Hand-over note: tabletop paper folding machine

I visited a packer of medicine leaflets. Small print shops ask for the same thing: a bench machine that takes single sheets off a stack, gives each up to four parallel folds and delivers the leaflets in order. They fold by hand today or send the work out.

**Work**
- Sheets from 60 x 80 mm up to 210 mm wide (A4) and 500 mm long, 50 to 120 g/m2.
- First fold settable from 40 to 250 mm, later folds from 40 to 200 mm. Any fold can be left out.
- Finished leaflet up to 1 mm thick.
- Paper speed at least 70 m/min, adjustable downwards.
- It counts leaflets and stops at a preset number. They stock a 24 V preset counter with a relay contact, panel cut-out 45 x 45 mm, and want that one.

**Place**
- Bench space 850 x 480 mm, shelf 650 mm above the bench.
- Two people carry it: 45 kg at most.
- 220 V, 50 Hz, with the usual detachable lead (IEC C13 connector).
- Indoors, paper dust, eight hours a day. Nobody will oil it.

**Handling**
- Operators lean on it. Allow 50 N on the outer edge of the paper tray, and of whatever holds the sheet while it is folded.
- Whatever grips the paper is cleaned daily, without tools. The machine must not run while the cover over it is off.
- Jams are cleared by hand with the power off.
- The customer changes the wearing parts of the sheet feed himself, with the mains wiring still closed in.

**Business**
- 800 a year, at a works cost of about 1,000 euros.
- Our works cuts, bends, welds, turns, mills, paints and assembles. Castings, forgings, mouldings in plastic and rubber, extrusions, pressings, sintered parts, springs, plating, grinding and circuit boards come from regular suppliers.

The designer's answer:

**1. Fold by buckling, not with a blade**

A knife folder needs the sheet lying at rest under a timed blade. A 500 mm sheet takes 500 of the 850 mm bench before its second fold, and four folds need four timed drives. In a buckle folder, rollers push the sheet into a flat pocket until it meets a stop. It then buckles at the mouth, and the next pair of rollers catches the loop. Only the stop's position is set, so I choose this.

**2. Six rollers make five nips**

Separate pairs would need ten rollers. Six in a zigzag, each touching the last, give one feeding nip and four folding nips. Successive centres stand at 90 degrees, so pockets open alternately right and left.

- *Diameter.* With a fold left out, the paper goes a quarter turn round a roller to the next nip. At 38 mm that is 38 x 3.14 / 4 = 30 mm, less than the shortest 40 mm panel. A 52 mm roller would need 41 mm.
- *Build.* Solid C45 core, 30 mm, with 4 mm of NBR rubber, 230 mm long. The core's body weighs 1.3 kg, or 8 kg for six, which the 45 kg limit allows; tube with welded journals would cost more work.

**3. Let the nips open for a thick leaflet**

Three rollers turn in fixed bushes. The other three float in sintered bronze blocks, which slide 2 mm outward in frame windows. At 45 degrees to the nip, that opens it by 1.4 mm.

Each block has a spring of 1.2 mm wire, 6.8 mm mean diameter and 12 coils: 81,500 x 1.2^4 / (8 x 6.8^3 x 12) = 5.6 N/mm. Compressed 4 mm, two springs give 45 N; at full lift, 67 N. A nut on each spring's stud trims the force.

Equal gears of module 2 and 19 teeth link the rollers. Their 21.3 mm tip radius still overlaps by 3.2 mm when the centres open from 38 to 39.4 mm. Nylon runs against acetal, without oil.

**4. Pockets that come out and turn round**

Each fold plate is two 1 mm steel skins held 2 mm apart by riveted strips. The first reaches 378 mm from the rollers' middle, because half of a 500 mm sheet is 250 mm; the others reach 278 mm. Four fingers on a sliding stop reach through slots in both skins. Two thumb screws clamp the upper skin between stop and strip.

To leave out a fold, the operator turns the plate end for end. An aluminium deflector on its closed end then lies 3.5 mm from the opposite roller and steers the paper on. A keel in the middle of each flange drops into one notch in its rail, either way round.

With 50 N on the long plate's outer end, 160 mm beyond the keel's end, the two pins over the mouth hold down 50 x 160 / 178 = 45 N. The rails carry 95 N, and one rail takes it all if the hand presses on a corner. At its notch, 7 mm high and 4 mm thick, that gives 95 x 48 / 32.7 = 139 MPa; S235 yields at 235. The plate's flange and lower skin take 50 x 160 / 66 = 121 MPa; DC01 yields at 140 or more.

**5. One sheet at a time**

A suction feed needs a pump and valves, which the 1,000 euros rule out. A rubber-tyred wheel drags the top sheet over a rubber retarder, set to a gap of one sheet by a nut against a 15 N spring.

The wheel stands 64 mm before the first nip, so an 80 mm sheet is gripped before the wheel lets go. It runs 2.5 times slower than the rollers, which pulls the sheets apart; a one-way clutch in its hub then lets it overrun.

The tray slopes at 36 degrees, so the stack slides to the wheel. A level tray would also stretch the machine to about 848 mm, with nothing to spare on the bench.

**6. Two flat frames carry everything**

A cast housing needs a pattern and large machining set-ups. The cost aim decides for two laser-cut 4 mm steel plates, 248 mm apart, spaced by two tie rods, two base bars and an aluminium bridge. Mains parts and controls sit outside the front frame, belts and gears outside the rear one, each under a 1.5 mm steel pan.

**7. One motor, and a way to turn it by hand**

A brushed 24 V motor needs only a small chopper board for speed control; a mains induction motor would need an inverter. At 1,700 rpm, through 24 and 60 teeth, the rollers turn at 680 rpm: 680 x 3.14 x 0.038 = 81 m/min. Round belts drive the feed shaft and the delivery belt, which runs at about a quarter of paper speed so that leaflets land close together. A handwheel on the second roller turns the whole train.

**8. Cleaning and wear**

The hood lifts off four pins and releases a switch in the motor's run loop. With a fold plate out, its nip lies open too, so each plate has a switch of its own in that loop. The plate's flange runs 0.7 mm from the frame, which leaves a lever no room; an inductive switch, screwed into the front frame, sees the flange's inner end either way round. It lets go within 12 mm of drawing the plate out. Each of the four feeds the next and drops up to 2 V, so 24 - 4 x 2 = 16 V reaches the board. The lower rollers are reached by lifting out the fold plates. With the second fold plate lifted out to make room, the retarder drops out below after two thumb screws. The feed shaft draws out to the rear, once the rear cover, its belt and four clips are off.

**Making, at 800 a year**
- Frames, covers, hood, tray, skins, stops: laser, deburring and press brake, since press tools this size would not pay. One bend radius per sheet thickness; holes clear of bends.
- Rods, studs, shafts: turned from stock bar. Base bars and bridge: milled to length, since they space the frames.
- Roller rubber: moulded over size on the cores, then trued on the journals.
- Gears and handwheel: injection moulded, with even walls and draft.
- Bearing blocks: sintered, then reamed. Deflectors: sawn from an extrusion.
- Bought: motor, supply, fused inlet, switches, breaker, counter, sensor, belts, timing pulleys, clutch, bushes, feet, fasteners.

**Assembly**
1. Fit bushes, pins, spring studs, blocks and rails to each frame, and the fold plates' switches to the front one.
2. Build bars, rods, motor, sensor and bridge on the rear frame.
3. Insert rollers and conveyor; close with the front frame; fit the feet.
4. Fit retarder, feed wheel and feed shaft.
5. Fit gears, pulleys and belts; trim the springs.
6. Wire up; fit covers and handwheel.
7. Slide in the fold plates, screw in the tray, set on the hood, test.

**Check against the brief**
- *Sheet width:* met. Guides set from 50 to 245 mm; the narrowest place, beside the stops, is 213 mm.
- *Sheet length:* 80 mm met, from the 64 mm feed distance. A 500 mm sheet suits the first stop's reach, but runs about 160 mm past the tray's upper edge, so its feeding is to be tested.
- *Folds:* the long panels are met. Stops set from 36 to 328 mm on the first plate, 36 to 228 mm on the others, measured from the rollers' middle. The paper's bent way from stop to nip is nearly 4 mm longer, which leaves almost nothing on the 40 mm panel, so that one is to be tested.
- *Leaving out a fold, and 50 to 120 g/m2:* to be tested.
- *1 mm leaflet:* met, 1.4 mm at every nip. Four halvings of 0.1 mm paper make 1.6 mm and will not pass; such paper gets fewer folds.
- *Speed:* 81 m/min at the motor's rated speed; to be tested with paper.
- *Counter:* cut-out met, 45 x 45 mm; its relay stops the motor, but no brake is drawn. If tests show another leaflet running out, the board must brake the motor.
- *Delivery in order:* to be tested; a short leaflet leaves the last nip before it reaches the belt.
- *Space:* met, 758 x 421 x 570 mm over guides and handwheel.
- *Mass:* about 40 kg by estimate; to be weighed.
- *Mains:* met, 220 V through a C14 inlet.
- *No oiling:* oil-soaked bronze bearings; life to be tested, in paper dust and at eight hours a day.
- *50 N:* met by calculation. On a corner of the tray it puts 195 N on one upper screw, and bends the flange there with 50 x 218 / 287 = 38 MPa, against 140.
- *Cleaning:* met; hood, fold plates and retarder come out by hand.
- *No running uncovered:* met only while every switch works: the hood's and one for each fold plate, in series. A plate's flange can stand 1.4 mm from the frame, and the switch's face lies 0.1 mm back: 1.5 mm, within its sure reach of 0.81 x 2 = 1.6 mm. The flanges' bending tolerance must still be worked out; if it exceeds the 0.1 mm left, the plate's side play must shrink. Other metal stays 3.3 mm from its edge. The four switches and their wiring add to the cost.
- *Jams:* met, by handwheel.
- *Feed parts:* met; the mains side stays shut.
- *Cost:* not costed; to be priced against the 1,000 euros before release. Flat frames, friction feed, one motor and no large press tools serve it.

**Trade-offs I accept, but for the first**
- With a fold plate out, its nip is open and one switch alone keeps the rollers still; a switch that fails closed gives no warning. Nor does the hood's. This stays open: each needs a second switch, and a relay that checks the pair and cuts the motor's current.
- The scales carry ticks without figures: they help to set both ends alike, not to read a length.
- The delivery belt must be tensioned only hand-tight, or its drive belt slips.
- A floating roller pushed at one end by hand may cock in its blocks. If tests show that its springs don't free it, the blocks need more play.
- Motor stall current and brush noise need tests on the first board.
- Large sheet parts are deburred between laser and press brake, since operators handle them daily; that adds working time.

design.py (build123d, millimetres) builds the pieces and their assembly, and ends with product, the parts list, where each made piece names the folder of its shop programs. Its other words: bodies: what moves as one, the first standing still; joins: how the copies of a body hold; joints: a tree, each at 0 in the pose drawn; stops: copies that meet at the end of a range; couples: gears, screws, belts and cables; followers: pushed along until they touch; springs: their two ends; cables: drawn only; order: each copy with the way it comes from, and how far; show: about six seconds of the product at work; yearly: how many are made in a year; spec: the ratings, loads, sizes and flows of such a product. Part 1 of 3:

FILE: design.py
"""Tabletop buckle folder: six fold rollers, four fold plates, friction feed and delivery belt."""
from math import acos, asin, atan2, cos, degrees, pi, radians, sin, sqrt, tan

from build123d import *


LOW, HIGH = (Align.CENTER, Align.CENTER, Align.MIN), (Align.CENTER, Align.CENTER, Align.MAX)
LEFT = (Align.MIN, Align.CENTER)
SIDES = (-1, 1)  # front, rear
PITCH = {2: 0.4, 3: 0.5, 4: 0.7, 5: 0.8, 6: 1}  # metric coarse threads
CLEAR = {3: 3.4, 4: 4.5, 5: 5.5}  # their clearance holes
WIDE_HOLE, PIN_D = 5, 7  # for M4 screws that meet a bent or welded piece; the head of an M4 cap screw, which serves as a pin

# Case
LENGTH, FLOOR, TOP = 440, 12, 365
INSIDE, FRAME_T, COVER_D = 124, 4, 71  # INSIDE: half the width between the frames
OUTSIDE, BETWEEN = INSIDE + FRAME_T, INSIDE - 0.3  # BETWEEN: the bent pieces that go in between the frames
SHEET = 1.5  # covers, hood, tray, guides and bed; also their bend radius
LUG_T, LUG_W, LUG_IN = 4, 20, 11
LUG_Z = (FLOOR + 19, TOP - 19)
LUGS = [(side * (LENGTH / 2 - SHEET - LUG_IN), z) for side in SIDES for z in LUG_Z]
ROD_D, TOP_ROD = 10, (58, 354)
END_THREAD, END_DRILL = 11, 15  # M5 holes in the ends of rods and bars
BAR, BAR_X, FOOT_Y, FOOT_H = 20, 185, 95, 15  # base bars and feet
HOOD = [(-79, 335), (-79, 355), (-54, TOP), (39, TOP), (39, 280)]
HOOD_Y, HOOD_TAB, HOOD_SCREWS = INSIDE - 0.6, 22, [(-35, 353), (18, 353)]  # the hood lifts off four pins
HOOD_NOTCH, HOOD_NOTCH_Z = 9, (321, 290)  # in its right wall, over the hood switch and the rear spring
HOOD_SWITCH_AT, HOOD_SWITCH_T, HOOD_SWITCH_PITCH = (32.3, HOOD_NOTCH_Z[0] - 8.7), 6.4, 9.5
LEVER_AT, LEVER_FREE, LEVER_PRESSED = (-8.6, 7.6), 12.5, 3.5  # the switch lever's hinge and slopes; the hood holds it midway in its overtravel

# Fold rollers: the left three are fixed, the right three float
ROLLER_D, CORE_D, FACE, CORE_END = 38, 30, 230, 117
JOURNAL, RUN = 10, 0.04  # RUN comes off a shaft that turns in a bush
FLANGE_T = 3  # of the bushes and bearing blocks
SHOULDER = INSIDE - FLANGE_T - 0.3
BUSH_D, FLAT, FRONT_END, REAR_END, CENTRE_HOLE, LEAD = 16, 3.5, 148, 181, 1.5, 1.2  # LEAD: the chamfer that enters a block
STEP = ROLLER_D / sqrt(2)  # successive centres make a right angle
BLOCK, BLOCK_L, BLOCK_FLANGE, BLOCK_PLAY = 18, 10, 22, 0.1
LIFT, SETTLE = 2, 1  # a block's travel out, which opens a nip by 1.4, and in, which takes up its play and the rubber's wear
NIP_SPRING = {"wire": 1.2, "outer": 8, "active_coils": 12, "free_length": 28, "fitted_length": 24}
NIP_TIP, NIP_HEAD, NIP_FORK, NIP_END, NIP_HEAD_D = LIFT + 1, 34, 38, 46, 9  # along a spring's stud, from the block
MODULE, TEETH, BACKLASH, ADDENDUM, DEDENDUM = 2, 19, 0.5, 1.15, 1.45  # long teeth stay in mesh at full lift
GEAR_W, GEAR_WALL, GEAR_HUB_L, GEAR_Y = 8, 3, 14, 132
CLIP_Y = GEAR_Y + GEAR_HUB_L + 0.3
CLIP_GROOVE, CLIP_SLOT = {10: 9.6, 12: 11.5}, 1.1  # DIN 471
E_GROOVE = 8  # DIN 6799

# Fold plates: x runs outward from the middle of the roller stack, z = 0 is the upper skin's top
PLATE_ANGLE, LONG, SHORT, MOUTH = 9, 378, 278, 10
LOWER_LIP, UPPER_LIP = 13, (12, 6.5)  # at the mouth
DEFLECTOR_R, DEFLECTOR_T, DEFLECTOR_H, TONGUE = 22.5, 1.5, 13, 14  # its face lies round the roller that it faces
SKIN, GAP, PLATE_Y, PLATE_FLANGE = 1, 2, 123.3, 18
CORNER, LIP_Y, LIP_H, SPACER_W = 11, 112, 6, 12
SKIN_Y, RIVET_Y, RIVET_IN, END_RIVET_IN, END_RIVET_Y, RIVET_HOLE = 122, 116, 28, 10, 100, 3.2
SLOT_W, SLOT_PITCH, SLOT_START, SLOT_END = 21, 43, 36, 27
SCALE_T, SCALE_W, SCALE_Y, SCALE_START, SCALE_END, TICK_W, TICK_DEPTH = 0.5, 17, 93, 38, 15, 0.15, 0.3
PIN_X, KEEL_L, KEEL_H, SILL, FLANGE_R = 40, 48, 5, 3, 10  # a plate slides on rails, in under a pin, and its keel drops behind a sill
RAIL_TIP, RAIL_HEEL, RAIL_NOSE, RAIL_H = 27, 71, 3.5, 12
RAIL_ENDS, RAIL_HOLES, RAIL_HOLE_Z = {LONG: 230, SHORT: 212}, {LONG: (81, 160), SHORT: (81, 190)}, -25
STOP_T, STOP_W, STOP_Y, STOP_SCREW, FINGER_W = 2.5, 24, 100, (14.5, 1.5 * SLOT_PITCH), 18
SHOE_T, SHOE_L, STRIP_W, STOP_NUT_T = 0.8, 2 * STOP_Y - 36, 16, 5
RUNNER, RUNNER_Y = (-29, 20.5), RIVET_Y - SPACER_W / 2 - 0.15  # the clamp strip's ends, which run along the spacers
PLATE_ENDS, STOPS = (LONG, SHORT, SHORT, SHORT), (111, 108, 56, 108)
PLATE_SWITCH_AT, PLATE_SWITCH_L, PLATE_SWITCH_BACK = (27, -9), 30, 0.1  # in the front frame, its face just behind the surface; it sees the inner end of a plate's flange

# Feed: x runs down the tray to the first nip, z = 0 is the paper's line
TRAY_FROM, TRAY_TO, TRAY_FLANGE = -408, -92, 35
TRAY_LIP, SCALE_BEVEL = 14, 10  # the lip under the tray's upper edge; the angle of the scales' upper edges
TRAY_SCALES, TRAY_SCALE_W, TRAY_SCALE_Y = (-381, -118), 20, 120
TRAY_SCREWS = [(-190, -24), (-115, -24)]
TRAY_ROD = (-86, -5.5)
GUIDE_FROM, GUIDE_H, GUIDE_FOOT, GUIDE_NOSE, GUIDE_AT = -470, 44, 25, -187, (-70, 60)
GUIDE_TONGUE, GUIDE_WINDOW = (50, 11), 8
GLIDE, GLIDE_T, GLIDE_R = (12, 20), 0.5, 1  # a guide slides on three plastic pads
SOLE = SCALE_T + GLIDE_T  # the underside of its foot
CLAMP_W, CLAMP_BACK, CLAMP_FRONT, THROAT = 24, 4, 8, 2.5  # a guide's clamp straddles the tray's lip
CLAMP_BOTTOM, JAW_TOP, THROAT_Z, CLAMP_SCREW = SOLE - 20, -3.5, -TRAY_LIP - 0.5, -11
FEED_X, TYRE_W, HUB_D, HUB_L, CLUTCH_D = -64, 16, 28, 22, 14  # the hub takes a roller clutch HFL1022
CLUTCH_SEAT = CLUTCH_D - 0.03  # R6, as its maker asks for light metal
FEED_CLIPS = (HUB_L / 2 + 0.2, SHOULDER - CLIP_SLOT)  # E-clips beside the wheel and inside the bushes
RETARDER_D, RETARDER_W, SLEEVE_D, SHEET_GAP, GAP_RANGE = 24, 10, 10, 0.1, 1
HOLDER_D, HOLDER_TOP, HOLDER_FLOOR, HOLDER_SEAT, HOLDER_STEM, HOLDER_END = 28, -5, -25, -29, 9, -85
BRIDGE_X, BRIDGE_W, BRIDGE_T, BRIDGE_TOP, BRIDGE_SCREW, APRON_SCREW = -52, 50, 15, -42, 17, 80
BRIDGE_BACK, BRIDGE_MID = BRIDGE_X - BRIDGE_W / 2, BRIDGE_TOP - BRIDGE_T / 2
NOTCH_W, NOTCH_DEPTH = HOLDER_D + 2, 28  # the retarder comes out downward through the bridge
MOUNT_T, MOUNT_W, MOUNT_SCREW, MOUNT_TOP = 5, 25, 24, BRIDGE_TOP - BRIDGE_T  # the plate that it stands on
TUBE_D, TUBE_SEAT, TUBE_FLANGE, TUBE_TOP, TUBE_END = 12, 13, 16, HOLDER_SEAT - GAP_RANGE, MOUNT_TOP - MOUNT_T - 2  # its guide
HOLDER_THREAD, TIGHT = TUBE_END + 4, 0.04  # TIGHT: added to a seat that is pressed in
APRON_TOP, APRON_THREAD, APRON_DRILL = -1.5, 9, 12
GAP_NUT_H = 13.8
KEEPER, KEEPER_L, KEEPER_AT = 2, 12, -80  # a cross pin keeps the eased gap nut on its stem
NUT_EASE = TUBE_END - GAP_NUT_H - KEEPER_AT - KEEPER / 2
GAP_SPRING = {"wire": 1.4, "outer": 16, "active_coils": 5, "free_length": 34, "fitted_length": HOLDER_SEAT - MOUNT_TOP}

# Sheet sensor: x runs out of the last nip, z = 0 is the paper's line
SENSOR_X, SENSOR_TOP, SENSOR_L, SENSOR_HOLE = 30, -15, 50, 8.5
BRACKET_TOP, BRACKET_HOLES = -38, (-58, -70)

# Conveyor: x runs from the drive roller's axis to the end roller's
BED_ANGLE, BED_L, BED_START, BED_TIP, BED_FLANGE, ARM_W = -4, 311, 16, 19, 38, 19
DRUM_D, DRUM_L, BELT_W, BELT_T = 24, 160, 140, 1.2
BED_TOP = DRUM_D / 2 - 0.2
CROWN, CROWN_L = 0.5, 60  # the drive roller falls off to both ends from a straight middle, which centres the belt
SHAFT_D, DRUM_BORE, END_BUSH_L, AXLE_CLIP = 12, 14, 12, DRUM_L / 2 + 0.2
BED_SCREWS, AXLE_END = [(45, -3), (165, -3)], BETWEEN - SHEET - 0.1

# Drive, under the rear cover
CORD, CORD_GROOVE, SMALL_PULLEY, LARGE_PULLEY, PULLEY_Y, PULLEY_HUB, PULLEY_L = 3, 3.3, 24, 60, REAR_END - 1, 20, 17
CORD_AT, SCREW_AT = 13, 4.5  # along a pulley
CORD_CENTRES = -FEED_X
# The motor drives the second roller, so that the tooth forces draw the third and the fifth into their nips
MOTOR_TEETH, DRIVEN_TEETH, MOTOR_CENTRES, MOTOR_SCREW, TIMING_Y = 24, 60, 191, 17, 155  # HTD 3M
MOTOR_SLOT = 14  # slack enough to lift the belt over a flange
PULLEY_FLAT, MOTOR_FLAT = PULLEY_Y - PULLEY_L, 3.5  # where a shaft's flat begins; the flat of the motor's 8 mm D shaft, from its axis
MOTOR_L, MOTOR_TAB, CHOKE_D, CHOKE_END = 95, 10, 6, 25  # the motor's can, its terminals, and the chokes on them

# Controls
WHEEL_D, WHEEL_L, WHEEL_Y, WHEEL_WALL, WHEEL_GROOVES = 69, 29, 197, 3, 24
STUB_D, STUB_L, STUB_BODY, STUB_SOCKET, STUB_SCREW = 18, WHEEL_Y + WHEEL_L - WHEEL_WALL - GEAR_Y, 58, 18, 8  # the handwheel's shaft
WHEEL_HUB, WHEEL_SCREW, WHEEL_NUT = 17, 20, 5.6  # its set screw runs in a sunk nut and is reached through the rim
SWITCH_AT, KNOB_AT, COUNTER_AT = (-149, -150), (-83, -154), (132, -160)
SWITCH_CUT, COUNTER_CUT, INLET_CUT = (28.5, 22), (45, 45), (27.5, 32)  # the counter's is to IEC 61554
KNOB_TURN, DIAL_TICK_W = 300, 3 * TICK_W  # wide enough to show through the paint
INLET_AT, BREAKER_AT, BREAKER_NECK = (-162, 60), (-142, 120), 11  # y and z in the left wall
SUPPLY_AT, SUPPLY_HOLES, BOARD_AT = (-55, 75), (105, 77), (110, 135)
EARTHS, STUD_AT = [(x, 42) for x in (-172, -156, -140)], (-150, -165)  # on the frame, for inlet, supply and cover; on the cover
BOARD_SIZE, BOARD_HOLES, BOARD_T, STANDOFF = (76, 56), (68, 48), 1.6, 10
TERMINALS = {"J1": (-32, 13, -90), "J2": (-32, -5, -90), "RV1": (-8, 22, 180), "J3": (14, 22, 180)}  # supply, motor, knob, run
TERMINAL_PITCH = 5.08
GROMMETS = [(30, 45), (0, 315)]  # leads of motor and sensor, and of the hood switch


def polar(r, angle):
    return r * cos(radians(angle)), r * sin(radians(angle))


def on(place, x, z):
    """A point of a place's side view."""
    return place * Pos(x, 0, z)


def xz(place):
    return place.position.X, place.position.Z


def outward(place, side, y):
    """At y from the middle plane, with z pointing to that side."""
    return place * Pos(0, side * y, 0) * Rot(-90 * side, 0, 0)


def inward(place, side, y):
    return place * Pos(0, side * y, 0) * Rot(90 * side, 0, 0)


HERE = Location()
STACK = Pos(-10, 0, 246.5) * Rot(0, -PLATE_ANGLE, 0)
ROLLERS = [on(STACK, STEP / 2 * (-1) ** k, STEP * (1 - k)) for k in range(6)]
FLOATING, FIXED = ROLLERS[::2], ROLLERS[1::2]
PLATES = [on(STACK, 0, -STEP * k) * Rot(0, 0, 180 * k) for k in range(4)]
TRAY = on(STACK, 0, STEP / 2) * Rot(0, 45, 0)
FEED, EXIT = on(TRAY, FEED_X, ROLLER_D / 2), on(STACK, 0, -3.5 * STEP) * Rot(0, 45, 0)
CONVEYOR_LINE, MOTOR_LINE = ROLLERS[5] * Rot(0, 69, 0), ROLLERS[1] * Rot(0, 130, 0)  # x points along these belts
BED = Pos(on(CONVEYOR_LINE, CORD_CENTRES, 0).position) * Rot(0, -BED_ANGLE, 0)
MOTOR = on(MOTOR_LINE, MOTOR_CENTRES, 0)
BUSHES = FIXED + [FEED, BED]
RODS = [on(HERE, *TOP_ROD), on(TRAY, *TRAY_ROD)]
BASE_BARS = [on(HERE, side * BAR_X, FOOT_H + BAR / 2) for side in SIDES]
BRIDGE_SCREWS = [on(TRAY, BRIDGE_X + side * BRIDGE_SCREW, BRIDGE_MID) for side in SIDES]
MOTOR_SCREWS = [on(MOTOR, a * MOTOR_SCREW, b * MOTOR_SCREW) for a in SIDES for b in SIDES]
SUPPLY_SCREWS = [(SUPPLY_AT[0] + a * SUPPLY_HOLES[0] / 2, SUPPLY_AT[1] + b * SUPPLY_HOLES[1] / 2) for a in SIDES for b in SIDES]
BOARD_SCREWS = [(BOARD_AT[0] + a * BOARD_HOLES[0] / 2, BOARD_AT[1] + b * BOARD_HOLES[1] / 2) for a in SIDES for b in SIDES]
PINS, HOOD_PINS = [Pos(on(plate, PIN_X, PIN_D / 2 + 0.8).position) for plate in PLATES], [on(HERE, *at) for at in HOOD_SCREWS]
RAIL_SCREWS = [Pos(on(plate, x, RAIL_HOLE_Z).position) for plate, end in zip(PLATES, PLATE_ENDS) for x in RAIL_HOLES[end]]
BRACKET_SCREWS = [on(EXIT, SENSOR_X, z) for z in BRACKET_HOLES]
HOOD_SWITCH_SCREWS = [on(HERE, HOOD_SWITCH_AT[0] + side * HOOD_SWITCH_PITCH / 2, HOOD_SWITCH_AT[1]) for side in SIDES]
FLANGE_SCREWS = [on(BED, *at) for at in BED_SCREWS] + [on(TRAY, *at) for at in TRAY_SCREWS]
FRAME_TAPS = [(4, xz(screw)) for screw in PINS + HOOD_PINS + RAIL_SCREWS + FLANGE_SCREWS]
REAR_TAPS = FRAME_TAPS + [(4, xz(screw)) for screw in BRACKET_SCREWS]
FRONT_TAPS = FRAME_TAPS + [(3, screw) for screw in BOARD_SCREWS] + [(4, screw) for screw in EARTHS] + [(2, xz(screw)) for screw in HOOD_SWITCH_SCREWS]
PLATE_SWITCHES = [Pos(on(plate, *PLATE_SWITCH_AT).position) for plate in PLATES]
FRONT_TAPS += [(8, xz(at)) for at in PLATE_SWITCHES]  # M8 x 1


def bent(points, t):
    """Section of sheet t thick, lying right of a line; every bend has an inside radius of t."""
    corners = [Vector(*p) for p in points]
    with BuildSketch() as section:
        with BuildLine():
            Polyline(*points)
            offset(amount=t, side=Side.RIGHT, kind=Kind.INTERSECTION)
        make_face()
        for a, b, c in zip(corners, corners[1:], corners[2:]):
            near = section.vertices().sort_by_distance(b)
            outer, inner = near[:2] if (b - a).cross(c - b).Z < 0 else near[1::-1]
            fillet(inner, t)
            fillet(section.vertices().sort_by_distance(outer)[0], 2 * t)
    return section.sketch


def end_holes(half, spots=((0, 0),)):
    """Drills and taps M5 into both ends of a bar that lies along z."""
    for turn in (0, 180):
        with Locations(Rot(turn, 0, 0)), Locations(*[(x, y, half) for x, y in spots]):
            Cylinder(2.5, END_THREAD, align=HIGH, mode=Mode.SUBTRACT)
            Cylinder((5 - PITCH[5]) / 2, END_DRILL, align=HIGH, mode=Mode.SUBTRACT)


def centre_holes(front, rear):
    """For turning and grinding between centres."""
    with Locations((0, 0, rear), Location((0, 0, -front), (180, 0, 0))):
        Cone(0, CENTRE_HOLE, CENTRE_HOLE, align=HIGH, mode=Mode.SUBTRACT)


def set_screw_flat(height, start):
    """Cuts a flat that faces +x, from start to the shaft's end."""
    with Locations((height, 0, start)):
        Box(2, JOURNAL, REAR_END, align=(*LEFT, Align.MIN), mode=Mode.SUBTRACT)


def end_edges(part):
    rims = part.edges().filter_by(GeomType.CIRCLE).group_by(Axis.Z)
    return [rim.sort_by(SortBy.RADIUS)[-1] for rim in (rims[0], rims[-1])]


# ---- Frames and case


def make_frame(front):
    with BuildPart() as frame:
        with BuildSketch(Plane.XZ):
            with Locations((0, (FLOOR + TOP) / 2)):
                RectangleRounded(LENGTH - 2 * SHEET - 0.8, TOP - FLOOR - 2 * SHEET - 0.8, 3)
            holes = FRONT_TAPS if front else REAR_TAPS
            holes = holes + [(BUSH_D, xz(p)) for p in BUSHES] + [(WIDE_HOLE, p) for p in LUGS]
            holes += [(CLEAR[5], xz(p)) for p in RODS + BASE_BARS + BRIDGE_SCREWS]
            if front:
                holes += [(CLEAR[3], p) for p in SUPPLY_SCREWS] + [(12, p) for p in GROMMETS]
            for d, at in holes:
                with Locations(at):
                    Circle(d / 2, mode=Mode.SUBTRACT)
            with Locations(*[Location(xz(p), PLATE_ANGLE) for p in FLOATING]):  # windows for block, spring and spanner
                with Locations((-BLOCK / 2 - SETTLE, 0)):
                    Rectangle(SETTLE + BLOCK + LIFT, BLOCK + 0.5, align=LEFT, mode=Mode.SUBTRACT)
                Rectangle(BLOCK / 2 + NIP_FORK, NIP_HEAD_D + 0.3, align=LEFT, mode=Mode.SUBTRACT)
                with Locations((BLOCK / 2 + NIP_HEAD, 0)):
                    Rectangle(13, 22, align=(Align.MAX, Align.CENTER), mode=Mode.SUBTRACT)
            if not front:  # the motor slides in slots to tension its belt
                (x0, z0), (x1, z1) = xz(MOTOR_LINE), xz(MOTOR)
                along = degrees(atan2(z1 - z0, x1 - x0))
                with Locations(xz(MOTOR)):
                    SlotCenterToCenter(MOTOR_SLOT, 23, along, mode=Mode.SUBTRACT)
                with Locations(*map(xz, MOTOR_SCREWS)):
                    SlotCenterToCenter(MOTOR_SLOT, CLEAR[4], along, mode=Mode.SUBTRACT)
        extrude(amount=FRAME_T)
    return frame.part


def make_front_frame():
    return make_frame(True)


def make_rear_frame():
    return make_frame(False)


def make_rear_cover():
    """A pan that opens toward +y; its corner seams are left open."""
    x, z, back, bend = LENGTH / 2, (TOP - FLOOR) / 2, -COVER_D, 2 * SHEET
    ends = bent([(x, 0), (x, back), (-x, back), (-x, 0)], SHEET)
    walls = bent([(0, -z), (back, -z), (back, z), (0, z)], SHEET)
    with BuildPart() as cover:
        with BuildSketch(Plane.XY.offset(FLOOR + z)):
            add(ends)
        extrude(amount=z - bend, both=True)
        with BuildSketch(Plane.YZ.shift_origin((0, 0, FLOOR + z))):
            add(walls)
        extrude(amount=x - bend, both=True)
        with Locations((0, (back + bend) / 2, FLOOR + z)):  # the walls reach into the corners
            with Locations((0, 0, z - SHEET / 2), (0, 0, SHEET / 2 - z)):
                Box(LENGTH, COVER_D - bend, SHEET)
            with GridLocations(LENGTH - SHEET, 0, 2, 1):
                Box(SHEET, COVER_D - bend, 2 * (z - SHEET - 0.2))
    return cover.part


def dial_ticks():
    """Inner and outer end of each tick of the speed dial."""
    return [[Vector(KNOB_AT) + Vector(polar(r, 240 - k * KNOB_TURN / 40)) for r in (15, 17.5 if k % 4 else 19.5)] for k in range(41)]

def make_front_cover():
    with BuildPart() as cover:
        add(make_rear_cover())
        top = Plane(origin=(0, INSIDE, TOP))
        with BuildSketch(top):
            with Locations(SWITCH_AT):
                Rectangle(*SWITCH_CUT)
            with Locations(COUNTER_AT):
                Rectangle(*COUNTER_CUT)
            with Locations(KNOB_AT):
                Circle(7.3 / 2)
                with Locations((7.8, 0)):
                    Circle(1.5)  # for the potentiometer's tab
        extrude(amount=-SHEET, mode=Mode.SUBTRACT)
        with BuildSketch(top):
            for a, b in dial_ticks():
                with Locations((a + b) / 2):
                    Rectangle((b - a).length, DIAL_TICK_W, degrees(atan2((b - a).Y, (b - a).X)))
        extrude(amount=-TICK_DEPTH, mode=Mode.SUBTRACT)
        with Locations(outward(ROLLERS[1], -1, COVER_D)):
            Cylinder(JOURNAL / 2 + 1.5, SHEET, align=HIGH, mode=Mode.SUBTRACT)
        with BuildSketch(Plane.YZ.offset(-LENGTH / 2)):  # mains inlet, breaker and upper vents
            with Locations((INLET_AT[0] + INSIDE, INLET_AT[1])):
                Rectangle(*INLET_CUT)
            with Locations((BREAKER_AT[0] + INSIDE, BREAKER_AT[1])):
                Circle(BREAKER_NECK / 2 + 0.2)
            with Locations((-COVER_D / 2, 280)), GridLocations(0, 8, 1, 6):
                SlotOverall(36, 3)
        extrude(amount=SHEET, mode=Mode.SUBTRACT)
        with BuildSketch(Plane.YZ.offset(LENGTH / 2)):  # lower vents, far from the mains parts
            with Locations((-COVER_D / 2, 85)), GridLocations(0, 8, 1, 8):
                SlotOverall(36, 3)
        extrude(amount=-SHEET, mode=Mode.SUBTRACT)
        with BuildSketch(Plane.XY.offset(FLOOR)):  # the earth stud's hole
            with Locations((STUD_AT[0], STUD_AT[1] + INSIDE)):
                Circle(2)
        extrude(amount=SHEET, mode=Mode.SUBTRACT)
    return cover.part


def make_cover_lug():
    """Welded inside a cover's end wall; it seats on the frame at z = 0."""
    section = bent([(-LUG_IN, 0), (LUG_IN, 0), (LUG_IN, -22)], LUG_T)
    with BuildPart() as lug:
        with BuildSketch(Plane.XZ):
            add(section)
        extrude(amount=LUG_W / 2, both=True)
        Hole(2)
    return lug.part

def make_hood():
    """It lifts off without tools, and its right wall then lets go of the hood switch."""
    section = bent(HOOD, SHEET)
    tabs = bent([(-HOOD_Y, TOP - HOOD_TAB), (-HOOD_Y, TOP), (HOOD_Y, TOP), (HOOD_Y, TOP - HOOD_TAB)], SHEET)
    left, right = HOOD[2][0] + 4, HOOD[3][0] - 6
    with BuildPart() as hood:
        with BuildSketch(Plane.XZ):
            add(section)
        extrude(amount=HOOD_Y, both=True)
        with Locations(*[((left + right) / 2, side * HOOD_Y, TOP) for side in SIDES]):  # bend reliefs
            Box(right - left + 2 * SHEET, 8, 2 * SHEET, mode=Mode.SUBTRACT)
        with BuildSketch(Plane.YZ.offset(left)):
            add(tabs)
        extrude(amount=right - left)
        with BuildSketch(Plane.XZ):  # slots for the pins, with a lead-in
            with Locations(*[(x, z + PIN_D / 2) for x, z in HOOD_SCREWS]):
                RectangleRounded(PIN_D + 0.6, HOOD_TAB, 3, align=(Align.CENTER, Align.MAX))
            with Locations(*[(x, TOP - HOOD_TAB) for x, _ in HOOD_SCREWS]):
                Rectangle(10, 10, 45)
        extrude(amount=INSIDE, both=True, mode=Mode.SUBTRACT)
        with Locations(*[(HOOD[-1][0], side * HOOD_Y, z) for side, z in zip(SIDES, HOOD_NOTCH_Z)]):
            Box(4 * SHEET, 2 * HOOD_NOTCH, 50, align=HIGH, mode=Mode.SUBTRACT)
    return hood.part


def make_tie_rod():
    with BuildPart() as rod:
        Cylinder(ROD_D / 2, 2 * INSIDE)
        chamfer(end_edges(rod), 0.5)
        end_holes(INSIDE)
    return rod.part


def make_base_bar():
    with BuildPart() as bar:
        Box(BAR, BAR, 2 * INSIDE)
        end_holes(INSIDE)
        with Locations(*[Location((0, 0, side * FOOT_Y), (90, 0, 0)) for side in SIDES]):
            Hole(2.5)
    return bar.part


# ---- Rollers and drive


def make_roller_core():
    """z runs from the front to the rear. Two flats drive the gear; the one at the front faces +x."""
    with BuildPart() as core:
        with Locations((0, 0, -FRONT_END)):
            Cylinder((JOURNAL - RUN) / 2, FRONT_END + REAR_END, align=LOW)
        chamfer(end_edges(core), LEAD)
        Cylinder(BUSH_D / 2, 2 * SHOULDER)
        Cylinder(CORE_D / 2, 2 * CORE_END)
        chamfer(core.edges().filter_by(GeomType.CIRCLE).group_by(SortBy.RADIUS)[-1], 0.5)
        with BuildSketch(Plane.XY.offset(CLIP_Y)):
            Circle(JOURNAL)
            Circle(CLIP_GROOVE[JOURNAL] / 2, mode=Mode.SUBTRACT)
        extrude(amount=CLIP_SLOT, mode=Mode.SUBTRACT)
        with Locations(Rot(0, 0, 0), Rot(0, 0, 180), Rot(180, 0, 0)), Locations((FLAT, 0, GEAR_Y)):
            Box(2, JOURNAL, REAR_END, align=(Align.MIN, Align.CENTER, Align.MIN), mode=Mode.SUBTRACT)
        centre_holes(FRONT_END, REAR_END)
    return core.part


def ring(outer, inner, length, align=(Align.CENTER,) * 3):
    with BuildPart() as part:
        Cylinder(outer / 2, length, align=align)
        Hole(inner / 2)
    return part.part


def make_roller_cover():
    """Moulded over size, and finished true to the journals."""
    return ring(ROLLER_D, CORE_D, FACE)


def make_bearing_block():
    """Oil-soaked bronze; its flange lies on the frame's inner face at z = 0."""
    with BuildPart() as block:
        Box(BLOCK, BLOCK_FLANGE, FLANGE_T, align=LOW)
        Box(BLOCK, BLOCK, BLOCK_L - FLANGE_T, align=HIGH)
        fillet(block.edges().filter_by(Axis.Z), 0.5)
        Hole(JOURNAL / 2)
    return block.part


def make_spring(sizes):
    return ring(sizes["outer"], sizes["outer"] - 2 * sizes["wire"], sizes["fitted_length"], LOW)


def make_nip_stud():
    """Its fork straddles the frame; it guides a nip spring, which its nut trims by 11 N each way; z = 0 is the block's face."""
    with BuildPart() as stud:
        add(stack((5, NIP_TIP, NIP_HEAD), (NIP_HEAD_D, NIP_HEAD, NIP_END)))
        chamfer(end_edges(stud)[0], 0.6)
        with Locations((0, 0, NIP_FORK)):
            Box(2 * NIP_HEAD_D, FRAME_T + 0.15, NIP_END, align=LOW, mode=Mode.SUBTRACT)
    return stud.part


def make_gear():
    pitch_r = MODULE * TEETH / 2
    base_r, root_r, tip_r = pitch_r * cos(radians(20)), pitch_r - DEDENDUM * MODULE, pitch_r + ADDENDUM * MODULE

    def half(r):  # half a tooth's angle at radius r
        a = acos(base_r / r)
        return degrees((pi * MODULE - BACKLASH) / (4 * pitch_r) + tan(radians(20)) - radians(20) - tan(a) + a)

    radii = [base_r + (tip_r - base_r) * (k / 5) ** 1.5 for k in range(6)]
    with BuildPart() as gear:
        with BuildSketch():
            with BuildLine():
                for a in (k * 360 / TEETH for k in range(TEETH)):
                    up = Spline([polar(r, a - half(r)) for r in radii])
                    down = Spline([polar(r, a + half(r)) for r in radii])
                    ThreePointArc(up @ 1, polar(tip_r, a), down @ 1)
                    feet = [Line(polar(base_r, b), polar(root_r + 0.9, b)) for b in (a + half(base_r), a + 360 / TEETH - half(base_r))]
                    ThreePointArc(feet[0] @ 1, polar(root_r, a + 180 / TEETH), feet[1] @ 1)
            make_face()
        extrude(amount=GEAR_W)
        with BuildSketch(mode=Mode.PRIVATE) as bore:  # its two flats take the torque
            Circle(JOURNAL / 2 + 0.06)
            Rectangle(2 * (FLAT + 0.06), 2 * JOURNAL, mode=Mode.INTERSECT)
        hub = Face(bore.wire().offset_2d(GEAR_WALL))
        with BuildSketch(Plane.XY, Plane.XY.offset(GEAR_W)):  # a web of 3 between hub and rim
            Circle(root_r - 1.8)
            add(hub, mode=Mode.SUBTRACT)
        extrude(amount=2.5, both=True, mode=Mode.SUBTRACT)
        fillet([edge for level in gear.faces().filter_by(Plane.XY).group_by(Axis.Z)[1:3] for edge in level.edges()], 0.8)
        with BuildSketch(Plane.XY.offset(GEAR_W)):
            add(hub)
        extrude(amount=GEAR_HUB_L - GEAR_W, taper=1)
        extrude(bore.sketch, GEAR_HUB_L, (0, 0, 1), mode=Mode.SUBTRACT)
    return gear.part


def make_pulley(d):
    """For a round belt; d is taken at the cord's middle."""
    with BuildPart() as pulley:
        with BuildSketch(Plane.XZ):
            Rectangle(PULLEY_HUB / 2, PULLEY_L, align=Align.MIN)
            with Locations((0, CORD_AT)):
                Rectangle((d + CORD) / 2, 2 * (PULLEY_L - CORD_AT), align=LEFT)
            with Locations(((d - CORD) / 2, CORD_AT)):
                SlotOverall(3 * CORD, CORD_GROOVE, align=LEFT, mode=Mode.SUBTRACT)
        revolve(axis=Axis.Z)
        Hole(JOURNAL / 2)
        with Locations(Location((0, 0, SCREW_AT), (0, 90, 0))):
            Cylinder(2, PULLEY_HUB, align=LOW, mode=Mode.SUBTRACT)
    return pulley.part


def make_small_pulley():
    return make_pulley(SMALL_PULLEY)


def make_large_pulley():
    return make_pulley(LARGE_PULLEY)


def make_handwheel_shaft():
    """Extends the second roller's front journal through the cover."""
    with BuildPart() as shaft:
        Cylinder(STUB_D / 2, STUB_BODY, align=LOW)
        Cylinder((JOURNAL - RUN) / 2, STUB_L, align=LOW)
        chamfer(end_edges(shaft), 0.5)
        Cylinder(JOURNAL / 2, STUB_SOCKET, align=LOW, mode=Mode.SUBTRACT)
        with Locations(Location((0, 0, STUB_SCREW), (0, 90, 0))):
            Cylinder(2, STUB_D, align=LOW, mode=Mode.SUBTRACT)
        with Locations((FLAT, 0, WHEEL_Y - GEAR_Y - 1)):  # the flat that drives the wheel
            Box(2, JOURNAL, STUB_L, align=(*LEFT, Align.MIN), mode=Mode.SUBTRACT)
    return shaft.part


def make_handwheel(drilled=True):
    r, depth, draft = WHEEL_D / 2, WHEEL_L - WHEEL_WALL, tan(radians(1))
    with BuildPart() as wheel:
        Cone(r + 0.3, r + 0.3 - WHEEL_L * draft, WHEEL_L, align=LOW)
        chamfer(wheel.edges().sort_by(Axis.Z)[-1], 1.5)
        with PolarLocations(r + 0.5, WHEEL_GROOVES):
            Cone(1.3, 1.3 + WHEEL_L * draft, WHEEL_L, align=LOW, mode=Mode.SUBTRACT)
        with BuildSketch() as pockets:  # the back is cored out between six ribs
            Circle(r - WHEEL_WALL)
            with Locations((1.8, 0)):
                SlotCenterToCenter(3.6, WHEEL_HUB, mode=Mode.SUBTRACT)
            with PolarLocations(0, 3, 30, 180):
                Rectangle(WHEEL_D, 1.2, mode=Mode.SUBTRACT)
            fillet(pockets.vertices(), 2)
        extrude(amount=depth, taper=1, mode=Mode.SUBTRACT)
        fillet(wheel.faces().filter_by(Plane.XY).group_by(Axis.Z)[-2].edges(), 1)
        with BuildSketch():
            Circle(JOURNAL / 2 + 0.27)
            with Locations((FLAT + 0.27, 0)):
                Rectangle(2, JOURNAL, align=LEFT, mode=Mode.SUBTRACT)
        extrude(amount=depth, taper=0.55, mode=Mode.SUBTRACT)  # the bore closes on the shaft at its floor
        with BuildSketch(), Locations((WHEEL_NUT + 1.6, 0)):  # the nut's slot
            Rectangle(3.8, 7.6)
        extrude(amount=WHEEL_SCREW + 4.2, taper=0.6, mode=Mode.SUBTRACT)
        with Locations((0, 0, WHEEL_L)), PolarLocations(7, 3):
            Hole(1.25, 2)
        if drilled:
            with Locations(Location((0, 0, WHEEL_SCREW), (0, 90, 0))):
                Cylinder(CLEAR[4] / 2, WHEEL_D, align=LOW, mode=Mode.SUBTRACT)
    return wheel.part


# ---- Feed


def make_feed_shaft():
    """Shafting sold ground to h6 and hardened to 60 HRC, for the clutch to run on. With its clips off it draws out to the rear, and frees the wheel."""
    with BuildPart() as shaft:
        add(stack((JOURNAL - RUN, -GEAR_Y, REAR_END), (JOURNAL, -SHOULDER, SHOULDER)))
        chamfer(end_edges(shaft), 0.5)
        with BuildSketch(*[Plane.XY.offset(side * (y + CLIP_SLOT / 2)) for side in SIDES for y in FEED_CLIPS]):
            Circle(JOURNAL)
            Circle(E_GROOVE / 2, mode=Mode.SUBTRACT)
        extrude(amount=CLIP_SLOT / 2, both=True, mode=Mode.SUBTRACT)
        set_screw_flat(FLAT, PULLEY_FLAT)
        centre_holes(GEAR_Y, REAR_END)
    return shaft.part


def make_feed_hub():
    """Its clutch lets it overrun the shaft once the faster fold rollers have the sheet."""
    with BuildPart() as hub:
        Cylinder(HUB_D / 2, HUB_L)
        chamfer(end_edges(hub), 0.5)
        Hole(CLUTCH_SEAT / 2)
    return hub.part


def make_feed_tyre():
    return ring(ROLLER_D, HUB_D, TYRE_W)


def make_retarder():
    return ring(RETARDER_D, SLEEVE_D, RETARDER_W, LOW)


def make_retarder_sleeve():
    """A bought spacer; the screw clamps it, and not the rubber."""
    return ring(SLEEVE_D, 5.3, RETARDER_W, LOW)


def make_retarder_holder():
    """The wheel's sleeve is clamped to its cheek; its flat slides on the apron's leg and keeps it square."""
    with BuildPart() as holder:
        add(stack((HOLDER_D, HOLDER_SEAT, HOLDER_TOP), (HOLDER_STEM - RUN, HOLDER_THREAD, HOLDER_SEAT), (6, HOLDER_END, HOLDER_THREAD)))
        chamfer(holder.edges().sort_by(Axis.Z)[0], 0.7)
        with Locations((0, 0, HOLDER_END)):
            Cone(CENTRE_HOLE, 0, CENTRE_HOLE, align=LOW, mode=Mode.SUBTRACT)
        with Locations((0, RETARDER_W / 2, HOLDER_FLOOR)):
            Box(2 * HOLDER_D, HOLDER_D, HOLDER_D, align=(Align.CENTER, Align.MAX, Align.MIN), mode=Mode.SUBTRACT)
        with Locations((BRIDGE_BACK - FEED_X + 0.2, 0, HOLDER_SEAT)):
            Box(5, HOLDER_D, HOLDER_D, align=(Align.MAX, Align.CENTER, Align.MIN), mode=Mode.SUBTRACT)
        with Locations(Location((0, 0, -SHEET_GAP - RETARDER_D / 2), (90, 0, 0))):
            Hole(2.5)
        with Locations(Location((0, 0, KEEPER_AT), (90, 0, 0))):
            Hole(KEEPER / 2)
    return holder.part


def make_retarder_guide():
    """Reaches up inside the spring to the holder's head, so that the paper's drag can't lock the stem."""
    under = MOUNT_TOP - MOUNT_T
    return stack((TUBE_FLANGE, TUBE_END, under), (TUBE_SEAT + TIGHT, under, MOUNT_TOP), (TUBE_D, MOUNT_TOP, TUBE_TOP), bore=HOLDER_STEM)


def make_retarder_plate():
    """Two thumb screws hold it under the bridge."""
    with BuildPart() as plate:
        with BuildSketch():
            RectangleRounded(MOUNT_W, 2 * MOUNT_SCREW + 16, 3)
        extrude(amount=-MOUNT_T)
        Hole(TUBE_SEAT / 2)
        with GridLocations(0, 2 * MOUNT_SCREW, 1, 2):
            Hole(CLEAR[4] / 2)
    return plate.part


def make_bridge():
    """Carries retarder and apron; z runs across the machine, y points down."""
    with BuildPart() as bridge:
        Box(BRIDGE_W, BRIDGE_T, 2 * INSIDE)
        end_holes(INSIDE, [(side * BRIDGE_SCREW, 0) for side in SIDES])
        with Locations((-BRIDGE_W / 2, 0, 0)):
            Box(2 * NOTCH_DEPTH, BRIDGE_T, NOTCH_W, mode=Mode.SUBTRACT)
        with Locations(*[Location((FEED_X - BRIDGE_X, 0, side * MOUNT_SCREW), (90, 0, 0)) for side in SIDES]):
            Hole(2)
        with Locations(*[Location((-BRIDGE_W / 2, 0, side * APRON_SCREW), (0, -90, 0)) for side in SIDES]):
            Hole(2, APRON_THREAD)
            Hole((4 - PITCH[4]) / 2, APRON_DRILL)
    return bridge.part


def make_apron():
    """Leads the sheet from the tray to the first nip."""
    back = BRIDGE_BACK - SHEET
    section = bent([(back, BRIDGE_TOP - BRIDGE_T - 1), (back, APRON_TOP), (-13, APRON_TOP)], SHEET)
    with BuildPart() as apron:
        with BuildSketch(Plane.XZ):
            add(section)
        extrude(amount=FACE / 2, both=True)
        with Locations((FEED_X + 10, 0, 0)):  # the retarder's window runs through the bend
            Box(30, TYRE_W + 3, 8, align=(Align.MAX, Align.CENTER, Align.MAX), mode=Mode.SUBTRACT)
        with Locations(*[Location((back, side * APRON_SCREW, BRIDGE_MID), (0, 90, 0)) for side in SIDES]):
            Hole(WIDE_HOLE / 2)
    return apron.part


def make_tray():
    """The guides are clamped to its lip, and go on to it from the side; the flanges start behind their clamps."""
    section = bent([(-BETWEEN, -TRAY_FLANGE), (-BETWEEN, 0), (BETWEEN, 0), (BETWEEN, -TRAY_FLANGE)], SHEET)
    start = TRAY_FROM + CLAMP_FRONT + 0.5
    lip = bent([(TRAY_FROM, -TRAY_LIP), (TRAY_FROM, 0), (start, 0)], SHEET)
    with BuildPart() as tray:
        with BuildSketch(Plane.YZ.offset(start)):
            add(section)
        extrude(amount=TRAY_TO - start)
        with BuildSketch(Plane.XZ):
            add(lip)
        extrude(amount=BETWEEN - 3 * SHEET, both=True)
        with BuildSketch(Plane.XZ):
            Polygon((TRAY_FROM, -23), (TRAY_FROM, -TRAY_FLANGE), (TRAY_FROM + 70, -TRAY_FLANGE), align=None)
            with Locations(*TRAY_SCREWS):
                Circle(WIDE_HOLE / 2)
        extrude(amount=INSIDE, both=True, mode=Mode.SUBTRACT)
    return tray.part


def make_rear_guide():
    """The paper runs along its wall at y = 0; x = 0 is the tray's upper edge."""
    start, nose, end = (x - TRAY_FROM for x in (GUIDE_FROM, GUIDE_NOSE, TRAY_TO))
    section = bent([(SHEET, GUIDE_H), (SHEET, SOLE), (-GUIDE_FOOT, SOLE)], SHEET)
    with BuildPart() as guide:
        with BuildSketch(Plane.YZ.offset(start)):
            add(section)
        extrude(amount=end - start)
        with BuildSketch(Plane.XZ):
            Polygon((nose, GUIDE_H), (end, 11), (end, GUIDE_H), align=None)
        extrude(amount=-SHEET, mode=Mode.SUBTRACT)
        fillet(guide.edges().filter_by(Axis.Y).group_by(Axis.Z)[-1].sort_by(Axis.X)[0], 4)
        with BuildSketch(), Locations((GUIDE_WINDOW, -GUIDE_FOOT / 2)):  # a lanced tongue, with a window at its tip
            Rectangle(GUIDE_TONGUE[0] + GUIDE_WINDOW, GUIDE_TONGUE[1] + 2 * SHEET, align=(Align.MAX, Align.CENTER))
            with Locations((-GUIDE_WINDOW, 0)):
                Rectangle(*GUIDE_TONGUE, align=(Align.MAX, Align.CENTER), mode=Mode.SUBTRACT)
        extrude(amount=SOLE + SHEET, mode=Mode.SUBTRACT)
    return guide.part


def make_front_guide():
    return make_rear_guide().mirror(Plane.XZ)


def make_guide_clamp():
    """Welded under a guide's foot. Its screw draws the glide on its back flat against the tray's lip, which squares the guide."""
    with BuildPart() as clamp:
        with BuildSketch(Plane.XZ):
            Polygon((-CLAMP_BACK, SOLE), (-CLAMP_BACK, CLAMP_BOTTOM), (CLAMP_FRONT, CLAMP_BOTTOM), (CLAMP_FRONT, JAW_TOP),
                    (THROAT, JAW_TOP), (THROAT, THROAT_Z), (-GLIDE_T, THROAT_Z), (-GLIDE_T, SOLE), align=None)
        extrude(amount=CLAMP_W / 2, both=True)
        with Locations(Location((0, 0, CLAMP_SCREW), (0, 90, 0))):
            Cylinder(2, CLAMP_FRONT, align=LOW, mode=Mode.SUBTRACT)
    return clamp.part


def make_guide_glide():
    """Keeps a guide's paint off the scales, and its clamp off the paint of the tray's lip; it slides at z = 0."""
    with BuildPart() as glide:
        with BuildSketch():
            RectangleRounded(*GLIDE, GLIDE_R)
        extrude(amount=GLIDE_T)
    return glide.part


# ---- Fold plates


def side_rivets(end):
    return [MOUTH + RIVET_IN, (MOUTH + end) / 2, end - RIVET_IN]


def rivets(end):
    return [(x, side * RIVET_Y) for x in side_rivets(end) for side in SIDES] + [(end - END_RIVET_IN, k * END_RIVET_Y) for k in (-1, 0, 1)]


def pierce_skin(end):
    with Locations((SLOT_START, 0, 0)), GridLocations(0, SLOT_PITCH, 1, 4):
        Box(end - SLOT_END - SLOT_START, SLOT_W, 10, align=(*LEFT, Align.CENTER), mode=Mode.SUBTRACT)
    with Locations(*rivets(end)):
        Hole(RIVET_HOLE / 2)

def make_upper_skin(end):
    """Its mouth flares up to take the sheet."""
    lip = end - SKIN - GAP - SKIN
    section = bent([UPPER_LIP, (MOUTH + CORNER - 1.5, 0), (lip, 0), (lip, LIP_H)], SKIN)
    with BuildPart() as skin:
        with BuildSketch(Plane.XZ):
            add(section)
        extrude(amount=LIP_Y, both=True)
        with Locations(((MOUTH + end) / 2, 0, 0)):
            Box(end - MOUTH - 2 * CORNER, 2 * SKIN_Y, SKIN, align=HIGH)
        pierce_skin(end)
        chamfer(skin.edges().filter_by(Axis.X).group_by(Axis.Z)[-1], 2)
    return skin.part


def make_lower_skin(end):
    """A keel in the middle of each flange seats the plate either way round."""
    top, middle, body = -SKIN - GAP, (MOUTH + end) / 2, end - MOUTH - 2 * CORNER
    flanges = bent([(-PLATE_Y, -PLATE_FLANGE), (-PLATE_Y, top), (PLATE_Y, top), (PLATE_Y, -PLATE_FLANGE)], SKIN)
    with BuildPart() as skin:
        with Locations((LOWER_LIP, 0, top)):
            Box(end - GAP - LOWER_LIP, 2 * LIP_Y, SKIN, align=(*LEFT, Align.MAX))
        with BuildSketch(Plane.YZ.offset(middle)):
            add(flanges)
        extrude(amount=body / 2, both=True)
        fillet(skin.edges().group_by(Axis.Z)[0].filter_by(Axis.Y), FLANGE_R)
        pierce_skin(end)
        with Locations(*[(middle, side * (PLATE_Y - SKIN / 2), -PLATE_FLANGE) for side in SIDES]):
            Box(KEEL_L, SKIN, KEEL_H, align=HIGH)
        chamfer(skin.edges().group_by(Axis.Z)[0].filter_by(Axis.Y), 0.5)
    return skin.part


def make_rail(end):
    """The keel rides up over the sill, meets the higher wall beyond it, and drops into the one notch."""
    top, out = -PLATE_FLANGE, RAIL_ENDS[end]
    floor, bottom = top - KEEL_H, top - RAIL_H
    near, far = ((MOUTH + end) / 2 + side * (KEEL_L / 2 + 0.2) for side in SIDES)
    with BuildPart() as rail:
        with BuildSketch(Plane.XZ):
            Polygon((RAIL_TIP, top), (RAIL_TIP, top - RAIL_NOSE), (RAIL_HEEL, top - RAIL_NOSE), (RAIL_HEEL, bottom), (out, bottom), (out, floor - 1),
                    (out - 8, floor + SILL), (far, floor + SILL), (far, floor), (near, floor), (near, top), align=None)
            with Locations(*[(x, RAIL_HOLE_Z) for x in RAIL_HOLES[end]]):
                Circle(CLEAR[4] / 2, mode=Mode.SUBTRACT)
        extrude(amount=FRAME_T / 2, both=True)
    return rail.part


def make_side_spacer(end):
    with BuildPart() as spacer:
        with Locations(((MOUTH + end) / 2, 0, 0)):
            Box(end - MOUTH - 2 * CORNER, SPACER_W, GAP, align=LOW)
        with Locations(*[(x, 0) for x in side_rivets(end)]):
            Hole(RIVET_HOLE / 2)
    return spacer.part

def make_deflector():
    """Closes the plate's end, at x = 0. With the plate turned end for end, its hollow face steers the sheet into the next nip."""
    with BuildPart() as deflector:
        with BuildSketch(Plane.XZ) as section:
            with Locations((-TONGUE, -SKIN - GAP)):
                Rectangle(TONGUE + 1, GAP, align=Align.MIN)
            with Locations((MOUTH + STEP / 2, 0)):
                Circle(DEFLECTOR_R + DEFLECTOR_T)
                Circle(DEFLECTOR_R, mode=Mode.SUBTRACT)
            Rectangle(2 * TONGUE, DEFLECTOR_H, mode=Mode.INTERSECT)
            fillet(section.vertices(), 0.4)
        extrude(amount=RIVET_Y - SPACER_W / 2 - 0.3, both=True)
        with Locations((-END_RIVET_IN, 0, 0)), GridLocations(0, END_RIVET_Y, 1, 3):
            Hole(RIVET_HOLE / 2)
    return deflector.part


def scale_ticks(length):
    """Place and length of the millimetre ticks."""
    return [(x, 3 if x % 5 else 6 if x % 10 else 10) for x in range(2, length - 1)]


def make_scale(length, width):
    with BuildPart() as strip:
        Box(length, width, SCALE_T, align=(*LEFT, Align.MIN))
        with BuildSketch(Plane.XY.offset(SCALE_T)):
            add([Pos(x, 0) * Face.make_rect(TICK_W, tall) for x, tall in scale_ticks(length)])
        extrude(amount=-TICK_DEPTH, mode=Mode.SUBTRACT)
    return strip.part


def make_plate_scale(end):
    return make_scale(end - SCALE_END - SCALE_START, SCALE_W)


def make_tray_scale():
    """The edge that the sheets meet is bevelled."""
    with BuildPart() as strip:
        add(make_scale(2 * TRAY_SCALE_Y, TRAY_SCALE_W))
        split(bisect_by=Plane(origin=(0, TRAY_SCALE_W / 2, 0.05), z_dir=(0, *polar(1, 90 - SCALE_BEVEL))), keep=Keep.BOTTOM)
    return strip.part


def make_stop_bar():
    """The paper meets its four fingers at x = 0; they stand a whole bend ahead of the bar's edge."""
    top, root = SHOE_T + STOP_T, 2 * STOP_T
    finger = bent([(0, -9), (0, top), (STOP_W, top)], STOP_T)
    with BuildPart() as bar:
        with BuildSketch(Plane.XY.offset(SHOE_T)):
            Polygon((root, -STOP_Y), (root + 1, -STOP_Y), (STOP_W, 18 - STOP_Y), (STOP_W, STOP_Y - 18), (root + 1, STOP_Y), (root, STOP_Y), align=None)
        extrude(amount=STOP_T)
        with BuildSketch(*[Plane.XZ.offset((k - 1.5) * SLOT_PITCH) for k in range(4)]):
            add(finger)
        extrude(amount=FINGER_W / 2, both=True)
        with Locations(*[(STOP_SCREW[0], side * STOP_SCREW[1]) for side in SIDES]):
            Hole(CLEAR[4] / 2)
    return bar.part


def make_stop_shoe():
    """A plastic glide under the bar; it seats the bar on the skin's paint, clear of the scales."""
    with BuildPart() as shoe:
        with BuildSketch():
            RectangleRounded(STRIP_W, SHOE_L, GLIDE_R)
        extrude(amount=SHOE_T)
        with GridLocations(0, 2 * STOP_SCREW[1], 1, 2):
            Hole(CLEAR[4] / 2)
    return shoe.part


def make_clamp_strip():
    """Slides between the skins, kept square by its runners; the thumb screws clamp the upper skin between it and the stop bar."""
    (ahead, behind), x, y = RUNNER, STRIP_W / 2, RUNNER_Y
    with BuildPart() as strip:
        with BuildSketch():
            Polygon((x, 0), (x, y - 5), (behind, y - 4), (behind, y), (ahead, y), (ahead, y - 1.5), (-x, y - 4), (-x, 0), align=None)
            mirror(about=Plane.XZ)
        extrude(amount=-SHEET)
        with GridLocations(0, 2 * STOP_SCREW[1], 1, 2):
            Hole(CLEAR[4] / 2)
    return strip.part


def make_stop_nut():
    """Rides in the lower skin's slot and backs the strip across it."""
    with BuildPart() as nut:
        Box(STRIP_W, SLOT_W - 1, STOP_NUT_T, align=HIGH)
        Hole(2)
    return nut.part


# ---- Conveyor


def make_bed():
    bottom, tip = BED_TOP - BED_FLANGE, BED_L + BED_TIP
    section = bent([(-BETWEEN, bottom), (-BETWEEN, BED_TOP), (BETWEEN, BED_TOP), (BETWEEN, bottom)], SHEET)
    with BuildPart() as bed:
        with BuildSketch(Plane.YZ.offset(BED_START)):
            add(section)
        extrude(amount=tip - BED_START)
        with BuildSketch(Plane.XY.offset(BED_TOP)):  # two arms are left beside the end roller
            with Locations((BED_L - DRUM_D / 2 - 2, 0)):
                Rectangle(50, 2 * (INSIDE - ARM_W), align=LEFT)
        extrude(amount=-SHEET, mode=Mode.SUBTRACT)
        fillet(bed.edges().filter_by(Axis.Z).group_by(Axis.X)[-1].filter_by(lambda e: abs(e.center().Y) < INSIDE - ARM_W + 1), 12)
        with BuildSketch(Plane.XZ):
            Polygon((tip - 95, bottom), (tip + 1, bottom), (tip + 1, bottom + 10), align=None)
            with Locations((BED_L + 1, 0)):  # the axle slides here to tension and track the belt
                SlotOverall(26, CLEAR[5])
            with Locations(*BED_SCREWS):
                Circle(WIDE_HOLE / 2)
        extrude(amount=INSIDE, both=True, mode=Mode.SUBTRACT)
        fillet(bed.edges().filter_by(Axis.Y).group_by(Axis.X)[-1].group_by(Axis.Z)[0], 10)
    return bed.part


def make_drive_roller():
    """Crowned; turns in two bushes and carries a pulley on a flat at the rear."""
    with BuildPart() as shaft:
        with Locations((0, 0, -GEAR_Y)):
            Cylinder((JOURNAL - RUN) / 2, GEAR_Y + REAR_END, align=LOW)
        chamfer(end_edges(shaft), 0.5)
        with BuildSketch(Plane.XZ):
            Polygon((0, 0), (DRUM_D / 2, 0), (DRUM_D / 2, CROWN_L / 2), (DRUM_D / 2 - CROWN, SHOULDER), (0, SHOULDER), align=None)
            mirror(about=Plane.XZ)
        revolve(axis=Axis.Z)
        set_screw_flat(FLAT, PULLEY_FLAT)
        centre_holes(GEAR_Y, REAR_END)
    return shaft.part


def make_end_roller():
    with BuildPart() as roller:
        Cylinder(DRUM_D / 2, DRUM_L)
        chamfer(end_edges(roller), 0.5)
        Hole(DRUM_BORE / 2)
        with Locations((0, 0, DRUM_L / 2), (0, 0, -DRUM_L / 2)):  # bush seats
            Cylinder(BUSH_D / 2, 2 * END_BUSH_L, mode=Mode.SUBTRACT)
    return roller.part


def make_end_axle():
    with BuildPart() as axle:
        Cylinder((SHAFT_D - RUN) / 2, 2 * AXLE_END)
        chamfer(end_edges(axle), 0.5)
        end_holes(AXLE_END)
        with BuildSketch(*[Plane.XY.offset(side * (AXLE_CLIP + CLIP_SLOT / 2)) for side in SIDES]):
            Circle(SHAFT_D)
            Circle(CLIP_GROOVE[SHAFT_D] / 2, mode=Mode.SUBTRACT)
        extrude(amount=CLIP_SLOT / 2, both=True, mode=Mode.SUBTRACT)
    return axle.part


def make_sensor_bracket():
    """Reaches from the rear frame to the middle, where the sensor counts each leaflet as its tail leaves the last nip."""
    section = bent([(-12, BRACKET_TOP), (INSIDE, BRACKET_TOP), (INSIDE, BRACKET_HOLES[1] - 8)], LUG_T)
    with BuildPart() as bracket:
        with BuildSketch(Plane.YZ):
            add(section)
        extrude(amount=LUG_W / 2, both=True)
        Hole(SENSOR_HOLE / 2)
        with Locations(*[Location((0, INSIDE, z), (90, 0, 0)) for z in BRACKET_HOLES]):
            Hole(CLEAR[4] / 2)
    return bracket.part


def make_board():
    """Pulse-width speed control and current limit for the motor."""
    with BuildPart() as board:
        Box(*BOARD_SIZE, BOARD_T, align=LOW)
        with GridLocations(*BOARD_HOLES, 2, 2):
            Hole(1.6)
    return board.part


# ---- Bought parts


def stack(*steps, bore=0):
    """Round steps (diameter, from, to) about z."""
    with BuildPart() as part:
        for d, a, b in steps:
            with Locations((0, 0, a)):
                Cylinder(d / 2, b - a, align=LOW)
        if bore:
            Hole(bore / 2, max(abs(z) for _, *ends in steps for z in ends))
    return part.part


def make_cap_screw(d, length):
    head, socket = {2: (3.8, 1.5), 4: (PIN_D, 3), 5: (8.5, 4)}[d]
    with BuildPart() as screw:
        add(stack((head, 0, d), (d, -length, 0)))
        chamfer(end_edges(screw), 0.4)
        with BuildSketch(Plane.XY.offset(d)):
            RegularPolygon(socket / 2, 6, major_radius=False)
        extrude(amount=-0.55 * d, mode=Mode.SUBTRACT)
    return screw.part


def make_pan_screw(d, length):
    head, high = {3: (5.6, 2.4), 4: (8, 3.1)}[d]
    with BuildPart() as screw:
        add(stack((head, 0, high), (d, -length, 0)))
        fillet(end_edges(screw)[1], 0.55 * high)
        with Locations((0, 0, high)), PolarLocations(0, 2, angular_range=180):
            Box(d, d / 5, high, mode=Mode.SUBTRACT)
    return screw.part


def make_set_screw():
    with BuildPart() as screw:
        Cylinder(2, 6, align=HIGH)
        chamfer(end_edges(screw)[0], 0.45)
        with BuildSketch():
            RegularPolygon(1, 6, major_radius=False)
        extrude(amount=-2.3, mode=Mode.SUBTRACT)
    return screw.part


def make_thumb_screw(length):
    with BuildPart() as screw:
        add(stack((16, 6, 9.5), (8, 0, 6), (4, -length, 0)))
        chamfer(end_edges(screw), 0.4)
        with Locations((0, 0, 7.75)), PolarLocations(8, 46):
            Box(0.6, 0.6, 3.5, rotation=(0, 0, 45), mode=Mode.SUBTRACT)
    return screw.part


def make_hexagon(flats, high, bore):
    with BuildPart() as nut:
        with BuildSketch():
            RegularPolygon(flats / 2, 6, major_radius=False)
        extrude(amount=high)
        if bore:
            Hole(bore / 2)
    return nut.part
